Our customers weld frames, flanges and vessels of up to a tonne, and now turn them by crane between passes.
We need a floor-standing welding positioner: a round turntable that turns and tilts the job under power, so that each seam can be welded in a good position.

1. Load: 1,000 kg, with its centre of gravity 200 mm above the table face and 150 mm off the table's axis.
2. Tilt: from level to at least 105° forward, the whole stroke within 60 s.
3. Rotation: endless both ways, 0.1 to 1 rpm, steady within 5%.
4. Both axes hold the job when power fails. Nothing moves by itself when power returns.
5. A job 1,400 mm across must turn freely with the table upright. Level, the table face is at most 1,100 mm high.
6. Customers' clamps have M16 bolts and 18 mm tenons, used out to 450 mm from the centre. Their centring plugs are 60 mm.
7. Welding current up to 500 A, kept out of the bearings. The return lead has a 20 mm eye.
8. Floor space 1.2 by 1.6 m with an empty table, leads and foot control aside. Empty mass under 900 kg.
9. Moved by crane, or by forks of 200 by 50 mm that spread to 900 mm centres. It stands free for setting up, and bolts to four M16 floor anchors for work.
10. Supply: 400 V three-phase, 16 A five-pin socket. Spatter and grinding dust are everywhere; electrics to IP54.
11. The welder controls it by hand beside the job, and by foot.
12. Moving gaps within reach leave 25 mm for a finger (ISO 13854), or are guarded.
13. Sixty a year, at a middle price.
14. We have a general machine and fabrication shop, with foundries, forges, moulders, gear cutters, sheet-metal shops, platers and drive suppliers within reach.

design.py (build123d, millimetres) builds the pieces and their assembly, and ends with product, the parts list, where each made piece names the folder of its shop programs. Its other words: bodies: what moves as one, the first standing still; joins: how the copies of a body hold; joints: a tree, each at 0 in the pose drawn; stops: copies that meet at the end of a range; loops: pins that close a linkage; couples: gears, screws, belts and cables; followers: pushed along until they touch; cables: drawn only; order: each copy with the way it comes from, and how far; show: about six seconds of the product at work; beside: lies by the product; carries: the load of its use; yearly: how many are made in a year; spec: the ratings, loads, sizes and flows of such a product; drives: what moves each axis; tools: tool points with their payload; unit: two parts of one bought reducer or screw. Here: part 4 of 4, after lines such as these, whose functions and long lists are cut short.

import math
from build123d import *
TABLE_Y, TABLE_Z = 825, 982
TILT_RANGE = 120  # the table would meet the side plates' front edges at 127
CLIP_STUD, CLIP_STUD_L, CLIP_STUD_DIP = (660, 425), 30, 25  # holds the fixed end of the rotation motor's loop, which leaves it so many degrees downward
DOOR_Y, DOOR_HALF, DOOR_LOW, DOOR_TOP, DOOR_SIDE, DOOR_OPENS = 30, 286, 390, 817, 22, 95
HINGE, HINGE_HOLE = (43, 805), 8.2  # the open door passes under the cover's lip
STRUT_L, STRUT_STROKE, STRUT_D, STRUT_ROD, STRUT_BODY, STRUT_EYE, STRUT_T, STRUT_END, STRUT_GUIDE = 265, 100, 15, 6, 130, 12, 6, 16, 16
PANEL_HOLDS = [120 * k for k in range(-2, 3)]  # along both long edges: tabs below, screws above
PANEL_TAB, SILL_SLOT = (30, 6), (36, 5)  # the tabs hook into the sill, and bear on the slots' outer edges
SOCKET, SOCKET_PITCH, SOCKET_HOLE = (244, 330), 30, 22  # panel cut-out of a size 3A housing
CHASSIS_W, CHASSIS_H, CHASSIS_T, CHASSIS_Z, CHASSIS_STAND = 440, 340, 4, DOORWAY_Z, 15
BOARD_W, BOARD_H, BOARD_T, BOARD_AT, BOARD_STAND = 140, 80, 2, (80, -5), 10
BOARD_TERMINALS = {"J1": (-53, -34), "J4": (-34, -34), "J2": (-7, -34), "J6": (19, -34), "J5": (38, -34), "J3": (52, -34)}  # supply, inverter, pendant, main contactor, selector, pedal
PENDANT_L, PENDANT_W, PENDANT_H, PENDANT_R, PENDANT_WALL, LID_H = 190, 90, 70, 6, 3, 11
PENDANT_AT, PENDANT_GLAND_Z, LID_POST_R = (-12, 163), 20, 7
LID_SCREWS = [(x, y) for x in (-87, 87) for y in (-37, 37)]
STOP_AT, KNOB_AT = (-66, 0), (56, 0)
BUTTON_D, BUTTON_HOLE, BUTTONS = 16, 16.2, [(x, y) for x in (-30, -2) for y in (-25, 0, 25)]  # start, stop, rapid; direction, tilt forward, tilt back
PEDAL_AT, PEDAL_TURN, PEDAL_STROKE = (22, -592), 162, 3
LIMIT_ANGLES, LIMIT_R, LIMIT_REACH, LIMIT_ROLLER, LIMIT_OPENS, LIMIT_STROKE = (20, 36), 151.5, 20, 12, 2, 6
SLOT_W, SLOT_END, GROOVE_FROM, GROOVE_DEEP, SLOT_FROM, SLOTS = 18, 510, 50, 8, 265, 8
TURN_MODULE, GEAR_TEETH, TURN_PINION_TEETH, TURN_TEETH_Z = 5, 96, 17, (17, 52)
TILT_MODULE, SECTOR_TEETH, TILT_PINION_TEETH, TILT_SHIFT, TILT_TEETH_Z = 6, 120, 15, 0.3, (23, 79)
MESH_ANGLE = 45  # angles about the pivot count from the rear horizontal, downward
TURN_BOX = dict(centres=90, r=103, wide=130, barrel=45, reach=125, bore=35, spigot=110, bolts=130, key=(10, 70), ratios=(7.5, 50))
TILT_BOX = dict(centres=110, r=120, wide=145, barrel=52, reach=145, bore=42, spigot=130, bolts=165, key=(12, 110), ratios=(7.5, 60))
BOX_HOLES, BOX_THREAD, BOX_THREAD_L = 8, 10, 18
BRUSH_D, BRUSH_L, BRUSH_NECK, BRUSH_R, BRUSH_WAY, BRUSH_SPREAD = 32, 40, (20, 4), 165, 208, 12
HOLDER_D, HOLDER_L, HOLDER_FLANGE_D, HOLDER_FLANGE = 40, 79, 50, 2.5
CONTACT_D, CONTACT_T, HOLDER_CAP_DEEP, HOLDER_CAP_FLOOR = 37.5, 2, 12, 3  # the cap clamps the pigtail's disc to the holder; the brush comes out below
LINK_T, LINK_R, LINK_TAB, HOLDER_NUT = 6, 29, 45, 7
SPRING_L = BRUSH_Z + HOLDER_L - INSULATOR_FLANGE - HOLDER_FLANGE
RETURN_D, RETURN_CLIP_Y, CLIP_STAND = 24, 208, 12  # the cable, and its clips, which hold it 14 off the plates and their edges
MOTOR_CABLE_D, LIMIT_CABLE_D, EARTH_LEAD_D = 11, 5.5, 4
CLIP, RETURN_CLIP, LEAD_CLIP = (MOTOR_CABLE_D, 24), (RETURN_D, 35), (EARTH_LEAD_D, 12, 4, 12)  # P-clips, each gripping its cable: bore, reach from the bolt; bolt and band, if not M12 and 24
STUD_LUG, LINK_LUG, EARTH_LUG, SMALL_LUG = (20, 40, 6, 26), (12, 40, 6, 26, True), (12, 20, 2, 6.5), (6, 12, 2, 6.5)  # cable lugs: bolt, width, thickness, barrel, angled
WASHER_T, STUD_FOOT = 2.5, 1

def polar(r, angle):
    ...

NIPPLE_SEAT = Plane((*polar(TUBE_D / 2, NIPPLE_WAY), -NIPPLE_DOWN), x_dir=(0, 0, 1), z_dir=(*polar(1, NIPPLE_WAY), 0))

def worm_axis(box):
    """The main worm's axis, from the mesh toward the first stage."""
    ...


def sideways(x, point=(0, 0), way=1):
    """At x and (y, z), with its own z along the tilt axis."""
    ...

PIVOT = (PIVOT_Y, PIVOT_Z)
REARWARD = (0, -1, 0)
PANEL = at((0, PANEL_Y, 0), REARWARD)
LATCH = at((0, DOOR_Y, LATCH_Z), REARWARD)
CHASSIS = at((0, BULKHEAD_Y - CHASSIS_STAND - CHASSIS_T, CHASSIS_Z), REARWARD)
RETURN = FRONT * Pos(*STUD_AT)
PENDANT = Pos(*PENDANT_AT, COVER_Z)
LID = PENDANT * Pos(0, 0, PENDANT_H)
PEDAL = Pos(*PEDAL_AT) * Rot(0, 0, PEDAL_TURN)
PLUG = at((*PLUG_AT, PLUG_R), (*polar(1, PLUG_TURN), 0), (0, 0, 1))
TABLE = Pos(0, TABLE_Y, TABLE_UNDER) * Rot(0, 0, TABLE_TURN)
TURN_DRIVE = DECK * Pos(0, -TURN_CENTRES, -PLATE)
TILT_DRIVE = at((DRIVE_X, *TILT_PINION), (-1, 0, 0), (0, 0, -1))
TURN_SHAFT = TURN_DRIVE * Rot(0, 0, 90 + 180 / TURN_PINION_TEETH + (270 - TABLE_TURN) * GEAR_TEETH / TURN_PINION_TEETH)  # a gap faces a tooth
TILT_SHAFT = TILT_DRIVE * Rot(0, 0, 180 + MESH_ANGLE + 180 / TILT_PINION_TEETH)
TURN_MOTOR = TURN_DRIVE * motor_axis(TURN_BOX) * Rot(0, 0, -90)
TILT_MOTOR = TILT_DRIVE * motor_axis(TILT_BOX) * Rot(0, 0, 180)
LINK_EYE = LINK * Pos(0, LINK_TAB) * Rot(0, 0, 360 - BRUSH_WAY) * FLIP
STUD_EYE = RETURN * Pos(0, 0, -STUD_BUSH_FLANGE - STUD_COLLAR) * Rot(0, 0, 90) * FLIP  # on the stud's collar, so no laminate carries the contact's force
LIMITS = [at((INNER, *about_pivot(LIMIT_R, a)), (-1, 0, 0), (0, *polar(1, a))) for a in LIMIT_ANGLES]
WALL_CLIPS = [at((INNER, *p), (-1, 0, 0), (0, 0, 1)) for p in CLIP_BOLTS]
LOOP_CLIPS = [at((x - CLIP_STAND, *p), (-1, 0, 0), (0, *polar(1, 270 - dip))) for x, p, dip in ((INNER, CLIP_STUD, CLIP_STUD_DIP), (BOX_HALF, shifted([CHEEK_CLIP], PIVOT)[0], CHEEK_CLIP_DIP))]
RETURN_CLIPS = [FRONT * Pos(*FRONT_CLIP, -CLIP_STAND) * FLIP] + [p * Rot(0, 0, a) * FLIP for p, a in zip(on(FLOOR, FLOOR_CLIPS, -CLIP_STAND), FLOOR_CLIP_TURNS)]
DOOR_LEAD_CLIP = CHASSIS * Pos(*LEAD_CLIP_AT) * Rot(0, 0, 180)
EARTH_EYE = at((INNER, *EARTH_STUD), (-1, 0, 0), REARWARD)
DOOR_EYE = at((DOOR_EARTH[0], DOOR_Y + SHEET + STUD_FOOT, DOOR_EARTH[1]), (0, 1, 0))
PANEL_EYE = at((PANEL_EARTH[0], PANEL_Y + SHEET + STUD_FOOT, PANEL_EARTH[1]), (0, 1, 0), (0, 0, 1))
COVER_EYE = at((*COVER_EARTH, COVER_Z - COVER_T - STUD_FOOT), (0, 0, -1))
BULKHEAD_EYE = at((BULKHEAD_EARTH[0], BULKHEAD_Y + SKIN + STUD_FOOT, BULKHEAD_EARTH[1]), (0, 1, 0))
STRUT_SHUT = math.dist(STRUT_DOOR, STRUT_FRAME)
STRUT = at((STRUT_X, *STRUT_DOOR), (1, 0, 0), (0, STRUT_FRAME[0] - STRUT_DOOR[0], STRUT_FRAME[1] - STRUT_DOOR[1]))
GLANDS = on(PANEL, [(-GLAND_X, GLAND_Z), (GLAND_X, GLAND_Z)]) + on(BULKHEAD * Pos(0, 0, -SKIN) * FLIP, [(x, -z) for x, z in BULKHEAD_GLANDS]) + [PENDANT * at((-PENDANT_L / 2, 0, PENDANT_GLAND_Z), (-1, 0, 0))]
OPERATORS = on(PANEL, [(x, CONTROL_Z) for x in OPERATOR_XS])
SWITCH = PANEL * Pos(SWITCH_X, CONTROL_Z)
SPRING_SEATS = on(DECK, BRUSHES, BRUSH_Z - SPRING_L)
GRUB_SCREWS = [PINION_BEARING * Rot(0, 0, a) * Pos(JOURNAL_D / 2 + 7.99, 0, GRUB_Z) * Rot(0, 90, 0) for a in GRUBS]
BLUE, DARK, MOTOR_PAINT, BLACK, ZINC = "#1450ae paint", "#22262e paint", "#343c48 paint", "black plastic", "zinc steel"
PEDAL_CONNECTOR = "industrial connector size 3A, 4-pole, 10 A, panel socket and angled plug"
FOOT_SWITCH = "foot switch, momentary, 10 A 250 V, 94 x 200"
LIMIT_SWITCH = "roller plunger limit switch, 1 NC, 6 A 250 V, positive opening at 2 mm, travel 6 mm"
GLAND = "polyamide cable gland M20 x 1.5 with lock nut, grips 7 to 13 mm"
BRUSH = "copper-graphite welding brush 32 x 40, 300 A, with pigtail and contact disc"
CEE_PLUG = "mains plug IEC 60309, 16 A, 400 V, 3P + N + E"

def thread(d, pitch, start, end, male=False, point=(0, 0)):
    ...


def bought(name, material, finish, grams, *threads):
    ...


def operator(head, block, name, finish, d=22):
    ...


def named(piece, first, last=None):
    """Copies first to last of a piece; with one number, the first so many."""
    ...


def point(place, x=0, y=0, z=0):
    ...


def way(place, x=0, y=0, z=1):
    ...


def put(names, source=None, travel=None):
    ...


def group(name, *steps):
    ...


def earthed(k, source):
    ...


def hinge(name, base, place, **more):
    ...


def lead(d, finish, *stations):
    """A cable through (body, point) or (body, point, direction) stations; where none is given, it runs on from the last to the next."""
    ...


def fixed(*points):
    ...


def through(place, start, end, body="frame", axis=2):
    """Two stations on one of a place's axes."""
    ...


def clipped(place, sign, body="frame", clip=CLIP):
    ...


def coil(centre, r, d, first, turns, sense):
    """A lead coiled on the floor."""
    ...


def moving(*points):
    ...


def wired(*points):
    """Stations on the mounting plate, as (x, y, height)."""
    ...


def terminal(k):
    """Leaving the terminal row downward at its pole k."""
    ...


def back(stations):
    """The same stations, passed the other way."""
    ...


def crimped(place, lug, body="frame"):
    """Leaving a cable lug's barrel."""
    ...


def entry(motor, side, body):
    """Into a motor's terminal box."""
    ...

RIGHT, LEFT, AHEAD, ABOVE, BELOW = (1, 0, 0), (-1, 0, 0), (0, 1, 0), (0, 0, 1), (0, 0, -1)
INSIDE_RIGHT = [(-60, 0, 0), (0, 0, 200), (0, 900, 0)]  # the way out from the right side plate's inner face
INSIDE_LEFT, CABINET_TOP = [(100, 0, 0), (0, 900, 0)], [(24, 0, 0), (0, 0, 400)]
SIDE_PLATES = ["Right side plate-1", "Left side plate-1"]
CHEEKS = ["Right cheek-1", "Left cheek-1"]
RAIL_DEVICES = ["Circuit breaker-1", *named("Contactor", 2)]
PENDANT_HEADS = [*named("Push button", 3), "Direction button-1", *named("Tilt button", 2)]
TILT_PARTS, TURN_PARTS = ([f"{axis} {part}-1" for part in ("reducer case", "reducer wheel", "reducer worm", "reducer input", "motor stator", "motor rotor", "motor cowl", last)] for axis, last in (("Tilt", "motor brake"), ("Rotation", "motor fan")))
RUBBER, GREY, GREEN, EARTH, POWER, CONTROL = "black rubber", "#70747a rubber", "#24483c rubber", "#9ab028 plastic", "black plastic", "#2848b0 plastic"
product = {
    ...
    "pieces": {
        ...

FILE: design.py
        **operator("Reset button", "Reset button block", "industrial push button 22 mm, raised, 1 NO, lit 24 V", "#e6d8b4 plastic"),
        **operator("Mode selector", "Mode selector block", "two-way selector 22 mm, stays put, 24 V, 1 NO", BLACK),
        **operator("Emergency stop", "Emergency stop block", "emergency stop button 22 mm, 36 mm head, twist release, 2 NC", "#d8301e plastic"),
        **operator("Speed knob", "Speed potentiometer", "panel potentiometer 22 mm with knob, 1 kOhm, linear", BLACK),
        **operator("Push button", "Push button block", "industrial push button 16 mm, flush, 1 NO + 1 NC", "#c8c8c4 plastic", BUTTON_D),
        **operator("Direction button", "Direction button block", "industrial push button 16 mm, flush, latching, 1 NO", "#c8c8c4 plastic", BUTTON_D),
        **operator("Tilt button", "Tilt button block", "industrial push button 16 mm, raised, 1 NO + 1 NC", "#e6d8b4 plastic", BUTTON_D),
        "Pedal socket": bought(PEDAL_CONNECTOR, "pa6", "#b4b2a8 plastic", 30), "Pedal plug": bought(PEDAL_CONNECTOR, "pa6", "#b4b2a8 plastic", 45),
        "Gland": bought(GLAND, "pa6", "#dcdcd6 plastic", 13, thread(20, 1.5, 0, -10, True)), "Gland nut": bought(GLAND, "pa6", "#dcdcd6 plastic", 2, thread(20, 1.5, 0, 5)),
        "Plate standoff": bought("brass spacer bolt M6, 15 long, stud 10", "brass", "brass", 11, thread(6, 1, 0, -10, True), thread(6, 1, CHASSIS_STAND, 3)),
        "Board standoff": bought("brass spacer bolt M3, 10 long, stud 6", "brass", "brass", 2, thread(3, 0.5, 0, -6, True), thread(3, 0.5, BOARD_STAND, 3)),
        "Inverter": bought("sensorless vector frequency inverter 0.75 kW, 3 x 400 V, 2.3 A, with slip compensation, two torque limits and start lock", "PC-ABS V0", "#3c4046 plastic", 900),
        "Tilt inverter": bought("vector frequency inverter 1.1 kW, 3 x 400 V, 3 A, 4.5 A for 60 s, with two torque limits, brake output and start lock", "PC-ABS V0", "#3c4046 plastic", 950),
        "Control supply": bought("control transformer with rectifier, 400 V to 24 V DC, 2.5 A, fused", "electrical steel", "#70604a paint", 2000),
        "Rail": bought("top-hat rail EN 60715, 35 x 7.5 x 240", "steel", ZINC, 82),
        "Circuit breaker": bought("circuit breaker C10, 3-pole, 400 V, with rail clip", "pa6", "#e0e0dc plastic", 330),
        "Contactor": bought("contactor 9 A AC-3, 400 V, coil 24 V DC, 1 NO + 1 NC, with rail clip", "pa6", "#60646a plastic", 420),
        "Terminal row": bought("terminal block, 24 poles, 4 mm2, 32 A, with rail clip", "pa6", "#c8bea0 plastic", 240),
        "Pendant box": bought("die-cast enclosure base 190 x 90 x 59 with one M20 entry", "aluminium A380", "#9fb0b4 paint", 430, *[thread(4, 0.7, PENDANT_H - LID_H, PENDANT_H - LID_H - 14, point=p) for p in LID_SCREWS]),
        "Pedal base": bought(FOOT_SWITCH, "aluminium A380", "#2a2a2a paint", 520), "Pedal treadle": bought(FOOT_SWITCH, "aluminium A380", "#c8402a paint", 330),
        "Mains plug": bought(CEE_PLUG, "pa6", "#dc3228 plastic", 150), "Mains plug cap": bought(CEE_PLUG, "pa6", "#dcd4bc plastic", 25),
        "Limit switch": bought(LIMIT_SWITCH, "zinc", "#d8d4c0 paint", 140), "Limit plunger": bought(LIMIT_SWITCH, "steel", "steel", 15),
        "Cable clip": bought("P-clip 11 x 24, M12, steel with rubber lining", "steel", ZINC, 22),
        "Return clip": bought("P-clip 24 x 24, M12, steel with rubber lining", "steel", ZINC, 38),
        "Lead clip": bought("P-clip 4 x 12, M4, steel with rubber lining", "steel", ZINC, 4),
        "Stud lug": bought("tubular cable lug 185 mm2, M20, with shrink sleeve", "copper", "tin", 140), "Link lug": bought("angled tubular cable lug 185 mm2, M12, with shrink sleeve", "copper", "tin", 150),
        "Frame earth lug": bought("tubular cable lug 4 mm2, M12", "copper", "tin", 7), "Earth lug": bought("tubular cable lug 4 mm2, M6", "copper", "tin", 3),
        "Clip stud": bought("threaded welding stud M12 x 30", "mild steel S235", "steel", 26, thread(12, 1.75, 0, CLIP_STUD_L, True)),
        "Earth stud": bought("threaded welding stud M6 x 10", "mild steel S235", "copper", 2, thread(6, 1, STUD_FOOT, 10, True)),
        "Brush": bought(BRUSH, "copper graphite", "#7a4a32 plastic", 170), "Brush contact": bought(BRUSH, "copper", "copper", 35),
        "Holder cap": bought("hexagon cap M40 x 1.5, brass", "brass", "brass", 100, thread(HOLDER_D, 1.5, 0, HOLDER_CAP_DEEP)),
        "Holder nut": bought("lock nut M40 x 1.5, brass", "brass", "brass", 45, thread(HOLDER_D, 1.5, 0, HOLDER_NUT)),
    },
    "bodies": {
        "frame": SIDE_PLATES,
        "tilt": ["Deck-1", "Gear guard-1", *named("Guard tab", 2), "Guard lid-1", *named("Guard screw", 2), *named("Pivot shim", 2), *named("Brush contact", 2), *named("Holder cap", 2),
                 "Bearing tube-1", *CHEEKS, "Cradle floor-1", "Cradle web-1", *named("Cradle rib", 2), *named("Cradle boss", 2), *named("Trunnion", 2), *named("Trunnion screw", 2),
                 "Tilt sector-1", *named("Sector screw", 6), *named("Dowel", 2), *named("Trip dog", 2), *named("Dog spacer", 4), *named("Dog washer", 4), *named("Dog screw", 4),
                 *named("Bearing cup", 2), "Grease nipple-3", "Tail seal-1", "Bottom cap-1", *named("Bottom cap screw", 4),
                 "Rotation reducer case-1", "Rotation motor stator-1", "Rotation motor cowl-1", "Rotation motor fan-1", *named("Rotation drive screw", 4), *named("Brush insulator", 4), *named("Brush holder", 2),
                 *named("Brush spring", 2), *named("Brush", 2), "Brush link-1", *named("Holder nut", 4), "Link bolt-1", "Link nut-1", "Link lug-1", "Cable clip-5", "Clip spacer-5", "Clip bolt-1",
                 *named("Return clip", 2, 3), *named("Clip spacer", 2, 3), *named("Return clip bolt", 2, 3)],
        "rotation": ["Table-1", *named("Table rib", SLOTS), "Spindle-1", "Table gear-1", "Gear shield-1", *named("Hub screw", SLOTS), *named("Gear screw", 6), *named("Shield screw", 4), *named("Dowel", 3, 4),
                     *named("Bearing cone", 2), "Spindle seal-1", "Spindle washer-1", "Spindle locknut-1"],
        "tilt pinion": ["Tilt pinion-1", "Tilt reducer wheel-1", "Tilt key-1", "Tilt end washer-1", "Tilt end bolt-1", "Pinion bearing ring-1", *named("Grub screw", 2)],
        "tilt worm": ["Tilt reducer worm-1"], "tilt rotor": ["Tilt motor rotor-1", "Tilt reducer input-1"],
        "rotation pinion": ["Rotation pinion-1", "Rotation reducer wheel-1", "Rotation key-1", "Rotation end washer-1", "Rotation end bolt-1"],
        "rotation worm": ["Rotation reducer worm-1"], "rotation rotor": ["Rotation motor rotor-1", "Rotation reducer input-1"],
        "level limit": ["Limit plunger-1"], "forward limit": ["Limit plunger-2"],
        "door": ["Door-1", "Latch body-1", "Latch nut-1", "Earth stud-1", "Earth lug-1", "Earth nut-1", "Gas spring stud-1", "Short sleeve-1", "Gas spring nut-1"],
        "latch": ["Latch handle-1", "Latch tongue-1"], "gas spring": ["Gas spring tube-1"], "gas spring rod": ["Gas spring rod-1"],
        "main switch": ["Main switch knob-1", "Main switch lock-1"], "pedal": ["Pedal treadle-1"],
    },
    # Screws in the drives, the cradle and the table are set with medium threadlocker.
    "joins": [
        # MAG fillet welds
        *[[piece, plate, "weld"] for plate in SIDE_PLATES for piece in (*named("Fork tube", 2), "Top tie-1", "Front tie-1", "Sill-1", "Bulkhead-1", "Cabinet front-1", "Front plate-1")],
        ["Cabinet front-1", "Sill-1", "weld"], ["Cabinet front-1", "Bulkhead-1", "weld"], ["Sill-1", "Bulkhead-1", "weld"],
        *[[f"{piece}-{k + 1}", plate, "weld"] for k, plate in enumerate(SIDE_PLATES) for piece in ("Leg flange", "Lifting lug", "Front lug", "Pivot boss")],
        *[[f"Foot pad-{k + 1}", SIDE_PLATES[k // 2], "weld"] for k in range(4)],
        *[[bar, piece, "weld"] for bar in named("Leg flange", 2) + named("Leg web", 2) for piece in ("Fork tube-2", "Front tie-1")],
        *[[f"Leg web-{k}", piece, "weld"] for k in (1, 2) for piece in (f"Leg flange-{k}", f"Foot pad-{2 * k}")],
        *[[piece, "Deck-1", "weld"] for piece in ("Bearing tube-1", "Gear guard-1", *CHEEKS, "Cradle web-1")],
        *[[piece, plate, "weld"] for k, plate in enumerate(CHEEKS) for piece in (f"Cradle boss-{k + 1}", f"Cradle rib-{k + 1}", "Cradle web-1", "Cradle floor-1")],
        *[[piece, "Bearing tube-1", "weld"] for piece in (*named("Cradle rib", 2), "Cradle floor-1")],
        *[[tab, "Gear guard-1", "weld"] for tab in named("Guard tab", 2)], ["Pinion shroud-1", "Left side plate-1", "weld"],
        *[[rib, "Table-1", "weld"] for rib in named("Table rib", SLOTS)],
        *[[f"Pivot bush-{k}", f"Pivot boss-{k}", "press"] for k in (1, 2)],
        *[[cup, "Bearing tube-1", "press"] for cup in named("Bearing cup", 2)],
        ["Bearing cone-1", "Spindle-1", "press"], ["Spindle seal-1", "Spindle-1", "press"], ["Tail seal-1", "Bottom cap-1", "press"],
        *[[standoff, "Cabinet front-1", "press"] for standoff in named("Panel standoff", len(PANEL_HOLDS))],
        *[[dowel, piece, "press"] for dowel, piece in zip(named("Dowel", 4), ["Left cheek-1"] * 2 + ["Spindle-1"] * 2)],
        ["Door seal-1", "Cabinet front-1", "glue"], ["Panel gasket-1", "Cabinet front-1", "glue"],
        # Stud welds
        ["Clip stud-1", "Right side plate-1", "weld"], ["Gas spring stud-1", "Door-1", "weld"], ["Left side plate-1", "Gas spring stud-2", "weld"],
        *[[stud, sheet, "weld"] for stud, sheet in zip(named("Earth stud", 4), ("Door-1", "Control panel-1", "Top cover-1", "Bulkhead-1"))],
        ["Pedal plug-1", "Pedal socket-1", "snap"],  # a hinged bail locks it
        ["Main switch lock-1", "Main switch knob-1", "press"],  # it is a captive slide that pulls out for a padlock
        *[[device, "Rail-1", "clamp"] for device in RAIL_DEVICES], ["Terminal row-1", "Rail-2", "clamp"],  # each by its own sprung rail clip
        ["Pendant box-1", "Top cover-1", "rests"],
    ],
    "joints": [
        hinge("tilt", "frame", sideways(0, PIVOT, -1), range=[0, TILT_RANGE]),  # the limit switches end it; the stop pin meets its groove's end 2 degrees later
        hinge("rotation", "tilt", TABLE),
        hinge("tilt pinion", "frame", TILT_DRIVE), hinge("tilt worm", "frame", TILT_DRIVE * Location(worm_axis(TILT_BOX))), hinge("tilt rotor", "frame", TILT_MOTOR),
        hinge("rotation pinion", "tilt", TURN_DRIVE), hinge("rotation worm", "tilt", TURN_DRIVE * Location(worm_axis(TURN_BOX))), hinge("rotation rotor", "tilt", TURN_MOTOR),
        *[{"name": name, "type": "slide", "on": "frame", "moves": name, "at": point(place, z=26), "axis": way(place, 1, 0, 0), "range": [start - LIMIT_STROKE, start]}
          for name, place, start in (("level limit", LIMITS[0], LIMIT_OPENS), ("forward limit", LIMITS[1], 0))],
        hinge("door", "frame", sideways(0, HINGE, -1), range=[0, DOOR_OPENS], after={"latch": 90}, holds_by=["Gas spring tube-1", "Gas spring rod-1"]),  # 12 N m against the open door's 9
        hinge("gas spring", "door", STRUT),
        {"name": "gas spring rod", "type": "slide", "on": "gas spring", "moves": "gas spring rod", "at": point(STRUT, STRUT_SHUT), "axis": way(STRUT, 1, 0, 0), "range": [STRUT_L - STRUT_STROKE - STRUT_SHUT, STRUT_L - STRUT_SHUT]},
        hinge("latch", "door", LATCH, holds_by=["Latch tongue-1", "Cabinet front-1"]),  # the door seal presses them together with about 100 N
        hinge("main switch", "frame", SWITCH, range=[0, 90], holds_by=["Main switch knob-1", "Main switch plate-1"]),
        hinge("pedal", "frame", PEDAL * sideways(0, (30, 26), -1), range=[0, PEDAL_STROKE], holds_by=["Pedal treadle-1", "Pedal base-1"]),  # its own spring lifts it when the foot lets go
    ],
    "loops": [{"between": ["gas spring rod", "frame"], "at": point(STRUT, STRUT_SHUT), "axis": RIGHT}],
    "stops": [{"joint": "door", "at": 0, "between": ["Door-1", "Door seal-1"]}, {"joint": "door", "at": DOOR_OPENS, "between": ["Gas spring rod-1", "Gas spring tube-1"]}],
    "couples": [
        {"follows": "tilt pinion", "drive": "tilt", "ratio": -SECTOR_TEETH / TILT_PINION_TEETH, "between": ["Tilt pinion-1", "Tilt sector-1"]},
        {"follows": "rotation pinion", "drive": "rotation", "ratio": -GEAR_TEETH / TURN_PINION_TEETH, "between": ["Rotation pinion-1", "Table gear-1"]},
        *[{"follows": f"{axis.lower()} {follower}", "drive": f"{axis.lower()} {driver}", "ratio": ratio, "between": [f"{axis} {a}-1", f"{axis} {b}-1"], "unit": True}
          for axis, box in (("Tilt", TILT_BOX), ("Rotation", TURN_BOX))
          for follower, driver, ratio, a, b in (("worm", "pinion", box["ratios"][1], "reducer worm", "reducer wheel"), ("rotor", "worm", box["ratios"][0], "reducer input", "reducer worm"))],
    ],
    "followers": [{"joint": "level limit", "between": ["Limit plunger-1", "Trip dog-1"], "toward": 1}, {"joint": "forward limit", "between": ["Limit plunger-2", "Trip dog-2"], "toward": 1}],
    # Tilt: 7.5 N m at the motor, 3600:1, efficiency 0.215 from rest and 0.42 running; 2.6 deg/s at 55 Hz. The rated load asks 4570 N m at the forward end.
    #   Its inverter's torque limit is 110 % below 5 Hz, which breaks away with 6400 N m, and 70 % above, which runs with 7900.
    #   The hardest stall, 9000 N m at a crawl, puts 190 MPa on the key's flank and, with the load behind it, 60 kN on the stop pin (220 MPa).
    # Rotation: 5.1 N m at the motor, 2118:1, efficiency 0.205 from rest and 0.40 running; 0.1 to 1 rpm at 7 to 73 Hz. The rated load asks 1500 N m.
    #   Its limit is 100 % below 10 Hz, which breaks away with 2200 N m, and 65 % above, which runs with 2800. Vector control makes up the slip, and holds 0.1 rpm within about 3 %.
    "drives": [{"joint": "tilt", "by": ["Tilt motor stator-1", "Tilt motor rotor-1"], "rated": 5500, "peak": 7000, "speed": 2.6, "brake": True},
               {"joint": "rotation", "by": ["Rotation motor stator-1", "Rotation motor rotor-1"], "rated": 1800, "peak": 2700, "speed": 6}],
    "tools": [{"on": "Table-1", "at": [150, TABLE_Y, TABLE_Z + 200], "payload_kg": 1000}],
    "carries": [{"on": ["Table-1"], "newtons": 9810}],
    "beside": ["Pedal base-1", "Pedal treadle-1", "Mains plug-1", "Mains plug cap-1"],

    # Supply rails
    #   400 V 3 ph, 10 A: mains plug, lead 5G2.5, main switch, C10 breaker, main contactor (Contactor-1), both inverters. Neither motor's direction depends on the socket's phase order.
    #   24 V DC, 2.5 A: control supply, fed from the breaker; it reaches the relay board at J1, whose 2 A fuse feeds pendant, pedal and coils. The terminal row carries only 24 V and earth.
    #   Welding return, 500 A: table, spindle flange, table gear, two brushes, their pigtails and holders, link, sheathed welding cable H01N2-D 185 mm2 (570 A), return stud; insulated from the frame.
    #   Earth, 4 mm2: terminal row to the studs on frame, door and panel, to the mounting plate through its rail, and in each motor cable; bulkhead to cover. Pendant and pedal carry 24 V at most.
    # Loads and inputs
    #   Rotation motor, 0.75 kW, 1.9 A: vector inverter, 2.3 A; shielded cable 7G1.5 for flexing, with a loop under the pivot. Its fan, 400 V, 0.1 A, is on two cores of that cable, from the inverter's supply terminals.
    #   Tilt motor, 1.1 kW, 2.7 A, 3 A at breakaway: tilt inverter, 3 A, and 4.5 A for 60 s; shielded cable 7G1.5. Its brake lifts on two cores, from the main contactor through Contactor-2, whose coil is on that inverter's brake output.
    #   Tilt buttons, hold to run: the tilt inverter's forward and reverse inputs, each through the NC contact of the limit switch that it drives toward. Pendant cable 18 x 0.5.
    #   Limit switches: one cable 2 x 0.75 each. They share a gland, whose seal has two holes
    #   Emergency stop: in the main contactor's coil lead, so it cuts both drives and closes the brake. The reset button latches the contactor again by its NO contact, which also gives ENABLE (J6).
    #   Rotation start and stop buttons (J2): they set and drop run relay K2, which is fed from ENABLE alone. An emergency stop or a power cut drops it, and a reset starts nothing.
    #   Mode selector (J5): it lies only in K2's holding path. Open, the start button jogs; closed, the table runs on until stop is pressed.
    #   Pedal, hold to run: socket, J3, relay K3, cable 3 x 0.75. It acts only through K4, which is fed through the stop button and picks up only while the pedal is up.
    #     So stop overrides the pedal, and a pedal that stays down starts nothing after a stop, a reset or a power cut. Both inverters' start locks ignore a command that stands at power-on.
    #   Direction button (J2): it latches by itself, so a power cut doesn't reverse the job; relay K1 follows it. The relays start the rotation inverter from J4.
    #   Speed potentiometer and rapid button: that inverter's 10 V and preset speed inputs. The fault lamp is on both inverters' alarm contacts.
    # Loops between their clips
    #   Rotation motor's cable: 690 long, 180 of it slack at the forward stop. It bends on 90 or more, where 7.5 diameters are 82.
    #   Welding cable: 600 long, 50 of it slack at the forward stop. It bends on about 85, where 3 diameters are 72, and hangs to the right of the tilt reducer and behind the tilted table.
    #   Door's earth lead: 330 long, of which the open door takes 260.
    # A multicore cable or a loom is drawn as one lead
    "cables": [
        lead(12, RUBBER, *through(PLUG, 40, -5), *fixed((-95, -445, 22)), *coil((-300, -570), 190, 12, 10, 5, -1), *fixed((-60, -420, 40), (-30, -330, 6), (-58, -265, 6), (-127, -207, 6), (-215, -160, 8), (-250, -122, 64), (-250, -90, 135), (-250, -35, 177)),
             *through(GLANDS[0], 30, -14), *fixed((-240, 115, 200), (-190, 165, 265), (-135, 162, 322)), *through(SWITCH * Pos(-12, -12), -80, -57)),
        lead(11, GREEN, *through(GLANDS[6], -24, 32), *fixed((-215, 160, 885), (-285, 150, 880), (-322, 135, 830), (-316, 100, 720), (-318, 50, 480), (-322, -5, 200), (-305, -22, 115), (-232, -18, 85), (-71, -12, 105), (54, -14, 105), (140, -26, 128), (218, -24, 166)),
             *through(GLANDS[1], 30, -14), *fixed((235, 115, 200), (150, 145, 290), (95, 150, 385)), *back(terminal(12))),
        lead(7, RUBBER, *through(PEDAL * Pos(0, 0, 16), 10, -10, axis=1), *coil((45, -440), 115, 7, 300, 4, 1), *fixed((95, -400, 30), (48, -340, 4), (72, -274, 4), (92, -185, 4), (160, -105, 105), (230, -38, 230)),
             *through(PANEL * Pos(*SOCKET, 78), -54, -42, axis=1)),
        lead(MOTOR_CABLE_D, GREY, *wired((-60, 6, 70), (-56, -28, 70), (-15, -62, 66), (150, -64, 60), (235, -10, 60), (255, 52, 62)), *through(GLANDS[2], -16, 30), *clipped(WALL_CLIPS[0], 1),
             *fixed((281, 505, 665), (279, 565, 490)), *clipped(LOOP_CLIPS[0], -1), ("tilt", (200, 1090, 505), (-0.2, 0, 1)), *clipped(LOOP_CLIPS[1], 1, "tilt"), *moving((150, 885, 662), (90, 820, 628)), *entry(TURN_MOTOR, -1, "tilt")),
        lead(MOTOR_CABLE_D, GREY, *wired((-150, 6, 70), (-144, -24, 74), (-95, -52, 82), (-20, -80, 82), (150, -86, 78), (240, -104, 70)), *through(GLANDS[4], -16, 30), *clipped(WALL_CLIPS[2], 1),
             *fixed((245, 495, 500), (160, 490, 525), (89, 415, 510)), *entry(TILT_MOTOR, 1, "frame")),
        *[lead(LIMIT_CABLE_D, GREY, *terminal(19 + k), *fixed((185 + 8 * k, 130, 410), (258 + 8 * k, 85, 450), (258 + 6.2 * k, 90, 550)), *through(GLANDS[3] * Pos(6.2 * k - 3.1, 0), -16, 30), *clipped(WALL_CLIPS[1] * Pos((0.5 - k) * LIMIT_CABLE_D, 0), 1),
               *fixed((266, 520, 625 - 30 * k)), *through(LIMITS[k] * Pos(0, 0, 17), -90, -53, axis=0)) for k in range(2)],
        lead(RETURN_D, RUBBER, *crimped(LINK_EYE, LINK_LUG, "tilt"), ("tilt", (-174, 730, 696), (0.2, 0.7, -0.7)), *clipped(RETURN_CLIPS[1], -1, "tilt", RETURN_CLIP), *clipped(RETURN_CLIPS[2], 1, "tilt", RETURN_CLIP),
             ("tilt", (25, 1055, 580), (0.3, 0, -1)), *clipped(RETURN_CLIPS[0], 1, "frame", RETURN_CLIP), *back(crimped(STUD_EYE, STUD_LUG))),
        lead(7, EARTH, *terminal(15), *fixed((135, 135, 380), (215, 110, 305)), *through(GLANDS[5], -16, 30), *fixed((272, 310, 240)), *back(crimped(EARTH_EYE, EARTH_LUG))),
        lead(EARTH_LEAD_D, EARTH, *wired((186, -104, 20), (188, -70, 18), (192, 0, 6)), *clipped(DOOR_LEAD_CLIP, -1, "frame", LEAD_CLIP),
             ("frame", (193, 143, 712), REARWARD), ("frame", (193, 118, 670), BELOW), ("frame", (193, 90, 608), REARWARD), ("frame", (193, 60, 670), (0, -0.15, 1)), *back(crimped(DOOR_EYE, SMALL_LUG, "door"))),
        lead(EARTH_LEAD_D, EARTH, *terminal(8), *fixed((52, 130, 395), (34, 80, 335)), *back(crimped(PANEL_EYE, SMALL_LUG))),
        lead(EARTH_LEAD_D, EARTH, *crimped(BULKHEAD_EYE, SMALL_LUG), *fixed((215, 210, 790), (220, 250, 840)), *back(crimped(COVER_EYE, SMALL_LUG))),
        lead(EARTH_LEAD_D, EARTH, *through(SWITCH * Pos(12, -12), -57, -76), *fixed((-65, 155, 350), (-10, 155, 400)), *back(terminal(2))),  # from the earth terminal of the main switch, where the mains lead ends
        *[lead(8, "copper", *through(seat, BRUSH_NECK[1] - 1, SPRING_L - BRUSH_NECK[1] + 1, "tilt")) for seat in SPRING_SEATS],  # pigtails; they have 20 of slack for wear
        lead(7, POWER, *through(SWITCH * Pos(12, 12), -57, -72), *wired((-85, -205, 35), (-60, -150, 45), (-30, -40, 45), (0, 45, 40), (8, 70, 35))),  # main switch to breaker
        *[lead(5, finish, *wired(*points)) for finish, points in (
            (POWER, [(40, 151, 35), (42, 171, 35), (55, 183, 35), (68, 171, 35), (69, 147, 35)]),  # breaker to main contactor
            (POWER, [(10, 151, 35), (6, 175, 42), (-14, 177, 55), (-24, 100, 85), (-30, -30, 100), (-105, -76, 96), (-118, -92, 92)]),  # breaker to control supply
            (POWER, [(70, 73, 35), (62, 50, 50), (-10, 5, 72), (-40, -14, 95), (-46, 6, 95)]),  # main contactor to both inverters
            (POWER, [(80, 73, 35), (72, 44, 56), (-20, -18, 88), (-120, -20, 95), (-131, 6, 95)]),
            (POWER, [(100, 73, 35), (101, 54, 38), (112, 44, 42), (123, 54, 38), (124, 73, 35)]),  # main contactor to brake contactor
            (POWER, [(136, 73, 35), (132, 42, 58), (0, -30, 76), (-125, -16, 60), (-138, 6, 60)]),  # brake contactor to the tilt motor's cable
            (CONTROL, [(12, -102, 20), (4, -82, 44), (-55, -30, 112), (-80, -12, 116), (-84, 6, 116)]),  # potentiometer, rapid button and alarm contact
            (CONTROL, [(20, -102, 20), (10, -78, 50), (-70, -42, 112), (-160, -18, 116), (-170, 6, 116)]),  # tilt buttons, limit switches, brake output and alarm contact
            (CONTROL, [(-106, -105, 92), (-82, -104, 88), (-40, -88, 56), (0, -84, 32), (3, -102, 30)]),  # 0 V to the terminal row
            (CONTROL, [(154, 73, 55), (160, 40, 50), (166, -60, 30), (166, -102, 20)]),  # the brake contactor's coil
            (CONTROL, [(92, 73, 60), (96, 45, 66), (140, -30, 55), (156, -80, 28), (158, -102, 20)]))],  # the main contactor's coil and NO contact
        *[lead(4, CONTROL, *through(CHASSIS * Pos(*BOARD_AT) * Pos(*BOARD_TERMINALS[name], BOARD_STAND + BOARD_T + 5), 0, -14, axis=1), *stations) for name, stations in (
            ("J1", wired((0, -68, 35), (-100, -58, 96), (-150, -72, 96), (-152, -92, 92))),
            ("J4", wired((30, -70, 45), (-50, -45, 98), (-92, -16, 105), (-96, 6, 105))),
            ("J3", wired((150, -76, 40), (190, -140, 68), (228, -235, 80)) + through(PANEL * Pos(*SOCKET), -24, 2)),
            *[(name, wired((BOARD_AT[0] + BOARD_TERMINALS[name][0], -102, 20))) for name in ("J2", "J6", "J5")])],
        *[lead(4, CONTROL, *terminal(pole), *through(place, -62, -42)) for pole, place in zip((7, 10, 17), OPERATORS)],
        *[lead(1.5, finish, *fixed(point(PENDANT, -76, 0, PENDANT_GLAND_Z - 2), point(PENDANT, (x - 70) / 2 + 3, y / 2 + 4 * side, 10)), *through(LID * Pos(x + d / 2 - 3, y + side * (d / 2 - 1)), 18 - PENDANT_H, -PENDANT_WALL - 40))
          for (x, y), d in [(STOP_AT, 22), (KNOB_AT, 22), *[(p, BUTTON_D) for p in BUTTONS]] for side, finish in ((-1, CONTROL), (1, "#c02820 plastic"))],
    ],
    "order": [
        put(named("Fork tube", 2)), put(SIDE_PLATES, ABOVE, 100), put(named("Leg flange", 2), ABOVE, 900),
        put(named("Foot pad", 2), [(-120, 0, 0), (0, 0, 900)]), put(named("Foot pad", 3, 4), [(120, 0, 0), (0, 0, 900)]), put(named("Leg web", 2), ABOVE, 900),
        group("cabinet front", put("Cabinet front-1"), put(named("Panel standoff", len(PANEL_HOLDS)), AHEAD, 150)),
        put("Bulkhead-1", ABOVE, 820), put("Sill-1", REARWARD, 220), put("@cabinet front", REARWARD, 220), put("Top tie-1", ABOVE, 100), put("Front plate-1", AHEAD, 700), put("Front tie-1", ABOVE, 900),
        put("Pinion shroud-1", INSIDE_LEFT), put("Gas spring stud-2", [(30, 0, 0), (0, -120, 0)]), *earthed(4, AHEAD), put("Front lug-1", RIGHT, 40), put("Front lug-2", LEFT, 40),
        put("Clip stud-1", INSIDE_RIGHT), put("Lifting lug-1", RIGHT, 40), put("Lifting lug-2", LEFT, 40), put("Pivot boss-1", [(-40, 0, 0), (0, 0, 130)]), put("Pivot boss-2", [(40, 0, 0), (0, 0, 130)]),
        put("Pivot bush-1", [(-50, 0, 0), (0, 0, 130)]), put("Pivot bush-2", [(50, 0, 0), (0, 0, 130)]),
        put(["Limit switch-1", "Limit plunger-1"], LEFT, 100), put(["Limit switch-2", "Limit plunger-2"], LEFT, 100), put(named("Limit switch screw", 4), LEFT, 60),
        put(named("Side bolt", 4), RIGHT, 50), put("Clip spacer-4", INSIDE_RIGHT), put([*named("Cable clip", 4), "Frame earth lug-1"], INSIDE_RIGHT), put(named("Nut", 5), INSIDE_RIGHT),
        put("Washer-1", RIGHT, 20), put("Earthing bolt-1", RIGHT, 30),
        put("Stud insulator-1", way(RETURN), 30), put("Stud insulator-2", way(STUD_EYE), 30), put("Return stud-1", way(STUD_EYE), 90),
        *[put(part, way(RETURN), 70) for part in ("Stud washer-3", "Stud nut-3", "Stud washer-2", "Stud disc spring-2", "Stud nut-2")],
        *[put(part, way(STUD_EYE), 50) for part in ("Stud lug-1", "Stud washer-1", "Stud disc spring-1", "Stud nut-1", "Clip spacer-1", "Return clip-1", "Return clip bolt-1")],
        put(named("Gland", 3, 6), AHEAD, 30), put(named("Gland nut", 3, 6), [(0, -40, 0), (-120, 0, 0), (0, -220, 0)]), put(named("Plate standoff", 4), REARWARD, 220), put(named("Standoff nut", 4), AHEAD, 30),
        group("tilt drive", put("Drive plate-1"), put(named("Drive spacer", 3), LEFT, 30), put(named("Drive shim", 3), LEFT, 30), put(named("Spacer washer", 3), RIGHT, 30), put(named("Spacer bolt", 3), RIGHT, 50),
              put(TILT_PARTS, RIGHT, 40), put(named("Tilt drive screw", BOX_HOLES), LEFT, 130)),
        put("@tilt drive", [(12, 0, 0), (0, 15, 0), (0, 0, 700)]), put(named("Spacer washer", 4, 6), LEFT, 30), put(named("Spacer bolt", 4, 6), LEFT, 60),  # it hangs on its spigots while the bolts go in
        group("tilt shaft", put("Tilt pinion-1"), put("Tilt key-1", way(TILT_SHAFT, 1, 0, 0), 60)), put("@tilt shaft", LEFT, 290),
        put("Tilt end washer-1", RIGHT, 30), put("Tilt end bolt-1", RIGHT, 50),
        put(["Pinion bearing housing-1", "Pinion bearing ring-1"], LEFT, 70), put(named("Pinion bearing bolt", 4), LEFT, 70),
        *[put(f"Grub screw-{k + 1}", way(place), 70) for k, place in enumerate(GRUB_SCREWS)],
        group("gear", put("Table gear-1"), put("Gear shield-1", ABOVE, 30), put(named("Shield screw", 4), ABOVE, 30)),
        group("spindle", put("Spindle-1"), put(named("Dowel", 3, 4), BELOW, 320), put("@gear", BELOW, 320), put(named("Gear screw", 6), ABOVE, 100),
              put("Spindle seal-1", BELOW, 260), put("Bearing cone-1", BELOW, 240)),  # the cone goes on warm, against its shoulder
        group("bottom cap", put("Bottom cap-1"), put("Tail seal-1", ABOVE, 50)),
        group("table", put("Table-1"), put(named("Table rib", SLOTS), BELOW, 30)),
        group("link", put("Brush link-1"), put("Link bolt-1", ABOVE, 40), put("Link lug-1", BELOW, 30), put("Link nut-1", BELOW, 70)),
        group("rotation shaft", put("Rotation pinion-1"), put("Rotation key-1", way(TURN_SHAFT, 1, 0, 0), 60)),
        group("cradle", put("Deck-1"), put("Bearing tube-1", BELOW, 30), put(CHEEKS, BELOW, 250), put("Cradle boss-1", RIGHT, 100), put("Cradle boss-2", LEFT, 100),
              put(named("Cradle rib", 2), BELOW, 250), put("Cradle web-1", BELOW, 250), put("Cradle floor-1", BELOW, 60), put("Gear guard-1", ABOVE, 50), put(named("Guard tab", 2), ABOVE, 30),
              put("Bearing cup-1", ABOVE, 100), put("Bearing cup-2", BELOW, 70), put("Grease nipple-3", way(Location(NIPPLE_SEAT)), 400),
              put(named("Brush insulator", 2), ABOVE, 60), put(named("Brush insulator", 3, 4), BELOW, 240), put(named("Brush holder", 2), ABOVE, 110), put(named("Holder nut", 2), BELOW, 240),
              put("@link", BELOW, 240), put(named("Holder nut", 3, 4), BELOW, 240),
              *[put(named(part, 2, 3), BELOW, 60) for part in ("Clip spacer", "Return clip", "Return clip bolt")], *[put(part, [(-60, 0, 0), (0, 0, -60)]) for part in ("Clip spacer-5", "Cable clip-5", "Clip bolt-1")],
              put(TURN_PARTS, [(0, 0, -20), (0, -400, 0)]), put(named("Rotation drive screw", 4), ABOVE, 80), put("@rotation shaft", ABOVE, 200), put("Rotation end washer-1", BELOW, 320), put("Rotation end bolt-1", BELOW, 340),
              put("Guard lid-1", ABOVE, 30), put(named("Guard screw", 2), ABOVE, 30), put("@spindle", ABOVE, 320),
              put("Bearing cone-2", BELOW, 320), put("Spindle washer-1", BELOW, 280), put("Spindle locknut-1", BELOW, 280), put("@bottom cap", BELOW, 280), put(named("Bottom cap screw", 4), BELOW, 280),
              *[put(named(part, 2), BELOW, 260) for part in ("Brush", "Brush spring", "Brush contact", "Holder cap")],  # the first three go in as one, the spring wound on over the pigtail
              put(named("Dowel", 2), LEFT, 370), put("Tilt sector-1", LEFT, 350), put(named("Sector screw", 6), LEFT, 370),
              put(named("Dog spacer", 4), RIGHT, 350), put(named("Trip dog", 2), RIGHT, 350), put(named("Dog washer", 4), RIGHT, 350), put(named("Dog screw", 4), RIGHT, 370)),
        put("@cradle", [(0, *polar(20, MESH_ANGLE)), (0, *polar(900, 70))]),
        put(named("Pivot shim", 2), [(0, 0, 65), (0, 500, 0)]), put("Trunnion-1", RIGHT, 340), put("Trunnion-2", LEFT, 340), put("Trunnion screw-1", RIGHT, 360), put("Trunnion screw-2", LEFT, 360),
        put("Pivot cap-1", RIGHT, 260), put("Pivot cap-2", LEFT, 260), put([*named("Pivot cap screw", 4), "Grease nipple-1"], RIGHT, 260), put([*named("Pivot cap screw", 5, 8), "Grease nipple-2"], LEFT, 260),
        put("Stop pin-1", LEFT, 340), put(named("Stop pin screw", 4), LEFT, 270),
        put("@table", ABOVE, 60), put(named("Hub screw", SLOTS), ABOVE, 70),
        group("switchgear", put("Mounting plate-1"), put(["Inverter-1", "Tilt inverter-1", "Control supply-1", *named("Rail", 2)], REARWARD, 140), put(named("Device screw", 12), REARWARD, 140),
              *[put(device, RIGHT, 320) for device in (*RAIL_DEVICES, "Terminal row-1")], put("Lead clip-1", REARWARD, 140), put("Device screw-13", REARWARD, 140),
              put(named("Board standoff", 4), REARWARD, 140), put("Relay board-1", REARWARD, 140), put(named("Board screw", 4), REARWARD, 140)),
        put("@switchgear", REARWARD, 220), put(named("Plate screw", 4), REARWARD, 220), put(["Door seal-1", "Panel gasket-1"], REARWARD, 80),
        group("panel", put("Control panel-1"), *earthed(2, AHEAD), put(["Wiring plate-1", "Rating plate-1"], REARWARD, 50), put(named("Rivet", 8), REARWARD, 50),
              put("Main switch body-1", AHEAD, 30), put(["Main switch plate-1", "Main switch knob-1", "Main switch lock-1"], REARWARD, 70), put(named("Main switch screw", 4), REARWARD, 80),
              put(named("Legend plate", 3), REARWARD, 70), put(["Fault lamp-1", "Reset button-1", "Mode selector-1", *named("Gland", 2), "Pedal socket-1"], REARWARD, 80), put(named("Socket screw", 2), REARWARD, 80),
              put(["Fault lamp block-1", "Reset button block-1", "Mode selector block-1", *named("Gland nut", 2), *named("Socket nut", 2)], AHEAD, 70)),
        put("@panel", [(0, 0, PANEL_TAB[1] + 1), (0, -140, 0)]), put(named("Panel top screw", len(PANEL_HOLDS)), REARWARD, 80),
        put(named("Panel washer", 4), REARWARD, 60), put(named("Panel screw", 2), LEFT, 30), put(named("Panel screw", 3, 4), RIGHT, 30), put("Pedal plug-1", REARWARD, 60),
        group("door", put("Door-1"), put("Gas spring stud-1", [(30, 0, 0), (0, 40, 0)]), *earthed(1, AHEAD), put("Short sleeve-1", [(30, 0, 0), (0, 40, 0)]),
              put(["Latch body-1", "Latch handle-1"], REARWARD, 50), put("Latch nut-1", AHEAD, 40), put("Latch tongue-1", AHEAD, 20)),
        put("@door", [(0, 0, 16), (0, -80, 0)]), put("Door pivot-1", [(-20, 0, 0), (0, 0, 100)]), put("Door pivot-2", [(20, 0, 0), (0, 0, 100)]),
        put("Long sleeve-1", [(30, 0, 0), (0, 0, 400)]), put(["Gas spring tube-1", "Gas spring rod-1"], CABINET_TOP), put(named("Gas spring nut", 2), CABINET_TOP),  # the gas spring goes on extended, with the door open
        group("cover", put("Top cover-1"), *earthed(3, BELOW)), put("@cover", [(0, 0, 40), (0, -500, 0)]),
        put(named("Cover washer", 2) + named("Cover washer", 5, 6), BELOW, 40), put(named("Cover washer", 3, 4), RIGHT, 260), put(named("Cover washer", 7, 8), LEFT, 260),
        put(named("Cover bolt", 2), RIGHT, 260), put(named("Cover bolt", 3, 4), LEFT, 260),
        group("pendant lid", put("Pendant lid-1"), put(["Emergency stop-1", "Speed knob-1", *PENDANT_HEADS], ABOVE, 30),
              put(["Emergency stop block-1", "Speed potentiometer-1", *[head.replace("-", " block-") for head in PENDANT_HEADS]], BELOW, 30)),
        group("pendant", put("Pendant box-1"), put("Gland-7", LEFT, 30), put("Gland nut-7", [(20, 0, 0), (0, 0, 70)]), put("@pendant lid", ABOVE, 60), put(named("Lid screw", 4), ABOVE, 70)),
        put("@pendant", ABOVE, 150), put(["Pedal base-1", "Pedal treadle-1"], ABOVE, 100), put(["Mains plug-1", "Mains plug cap-1"], ABOVE, 100),
    ],
    "show": [{"move": {"main switch": 90}, "seconds": 0.4}, {"move": {"tilt": 45}, "seconds": 1.2}, {"move": {"pedal": PEDAL_STROKE}, "seconds": 0.2},
             {"move": {"rotation": 180}, "seconds": 1.6, "steady": True}, {"move": {"tilt": TILT_RANGE, "rotation": 270}, "seconds": 1.6},
             {"move": {"pedal": 0}, "seconds": 0.2}, {"move": {"tilt": 0, "rotation": 360}, "seconds": 1.8}],
    "spec": {"grams": 740000,
             "volts": 400, "watts": 2400,
             "loads": [{"on": "Table-1", "newtons": 9810, "way": [0, 0, -1], "at": [150, TABLE_Y, TABLE_Z]}, {"joint": "tilt", "newton_metres": 4700}, {"joint": "rotation", "newton_metres": 1500}]},
}
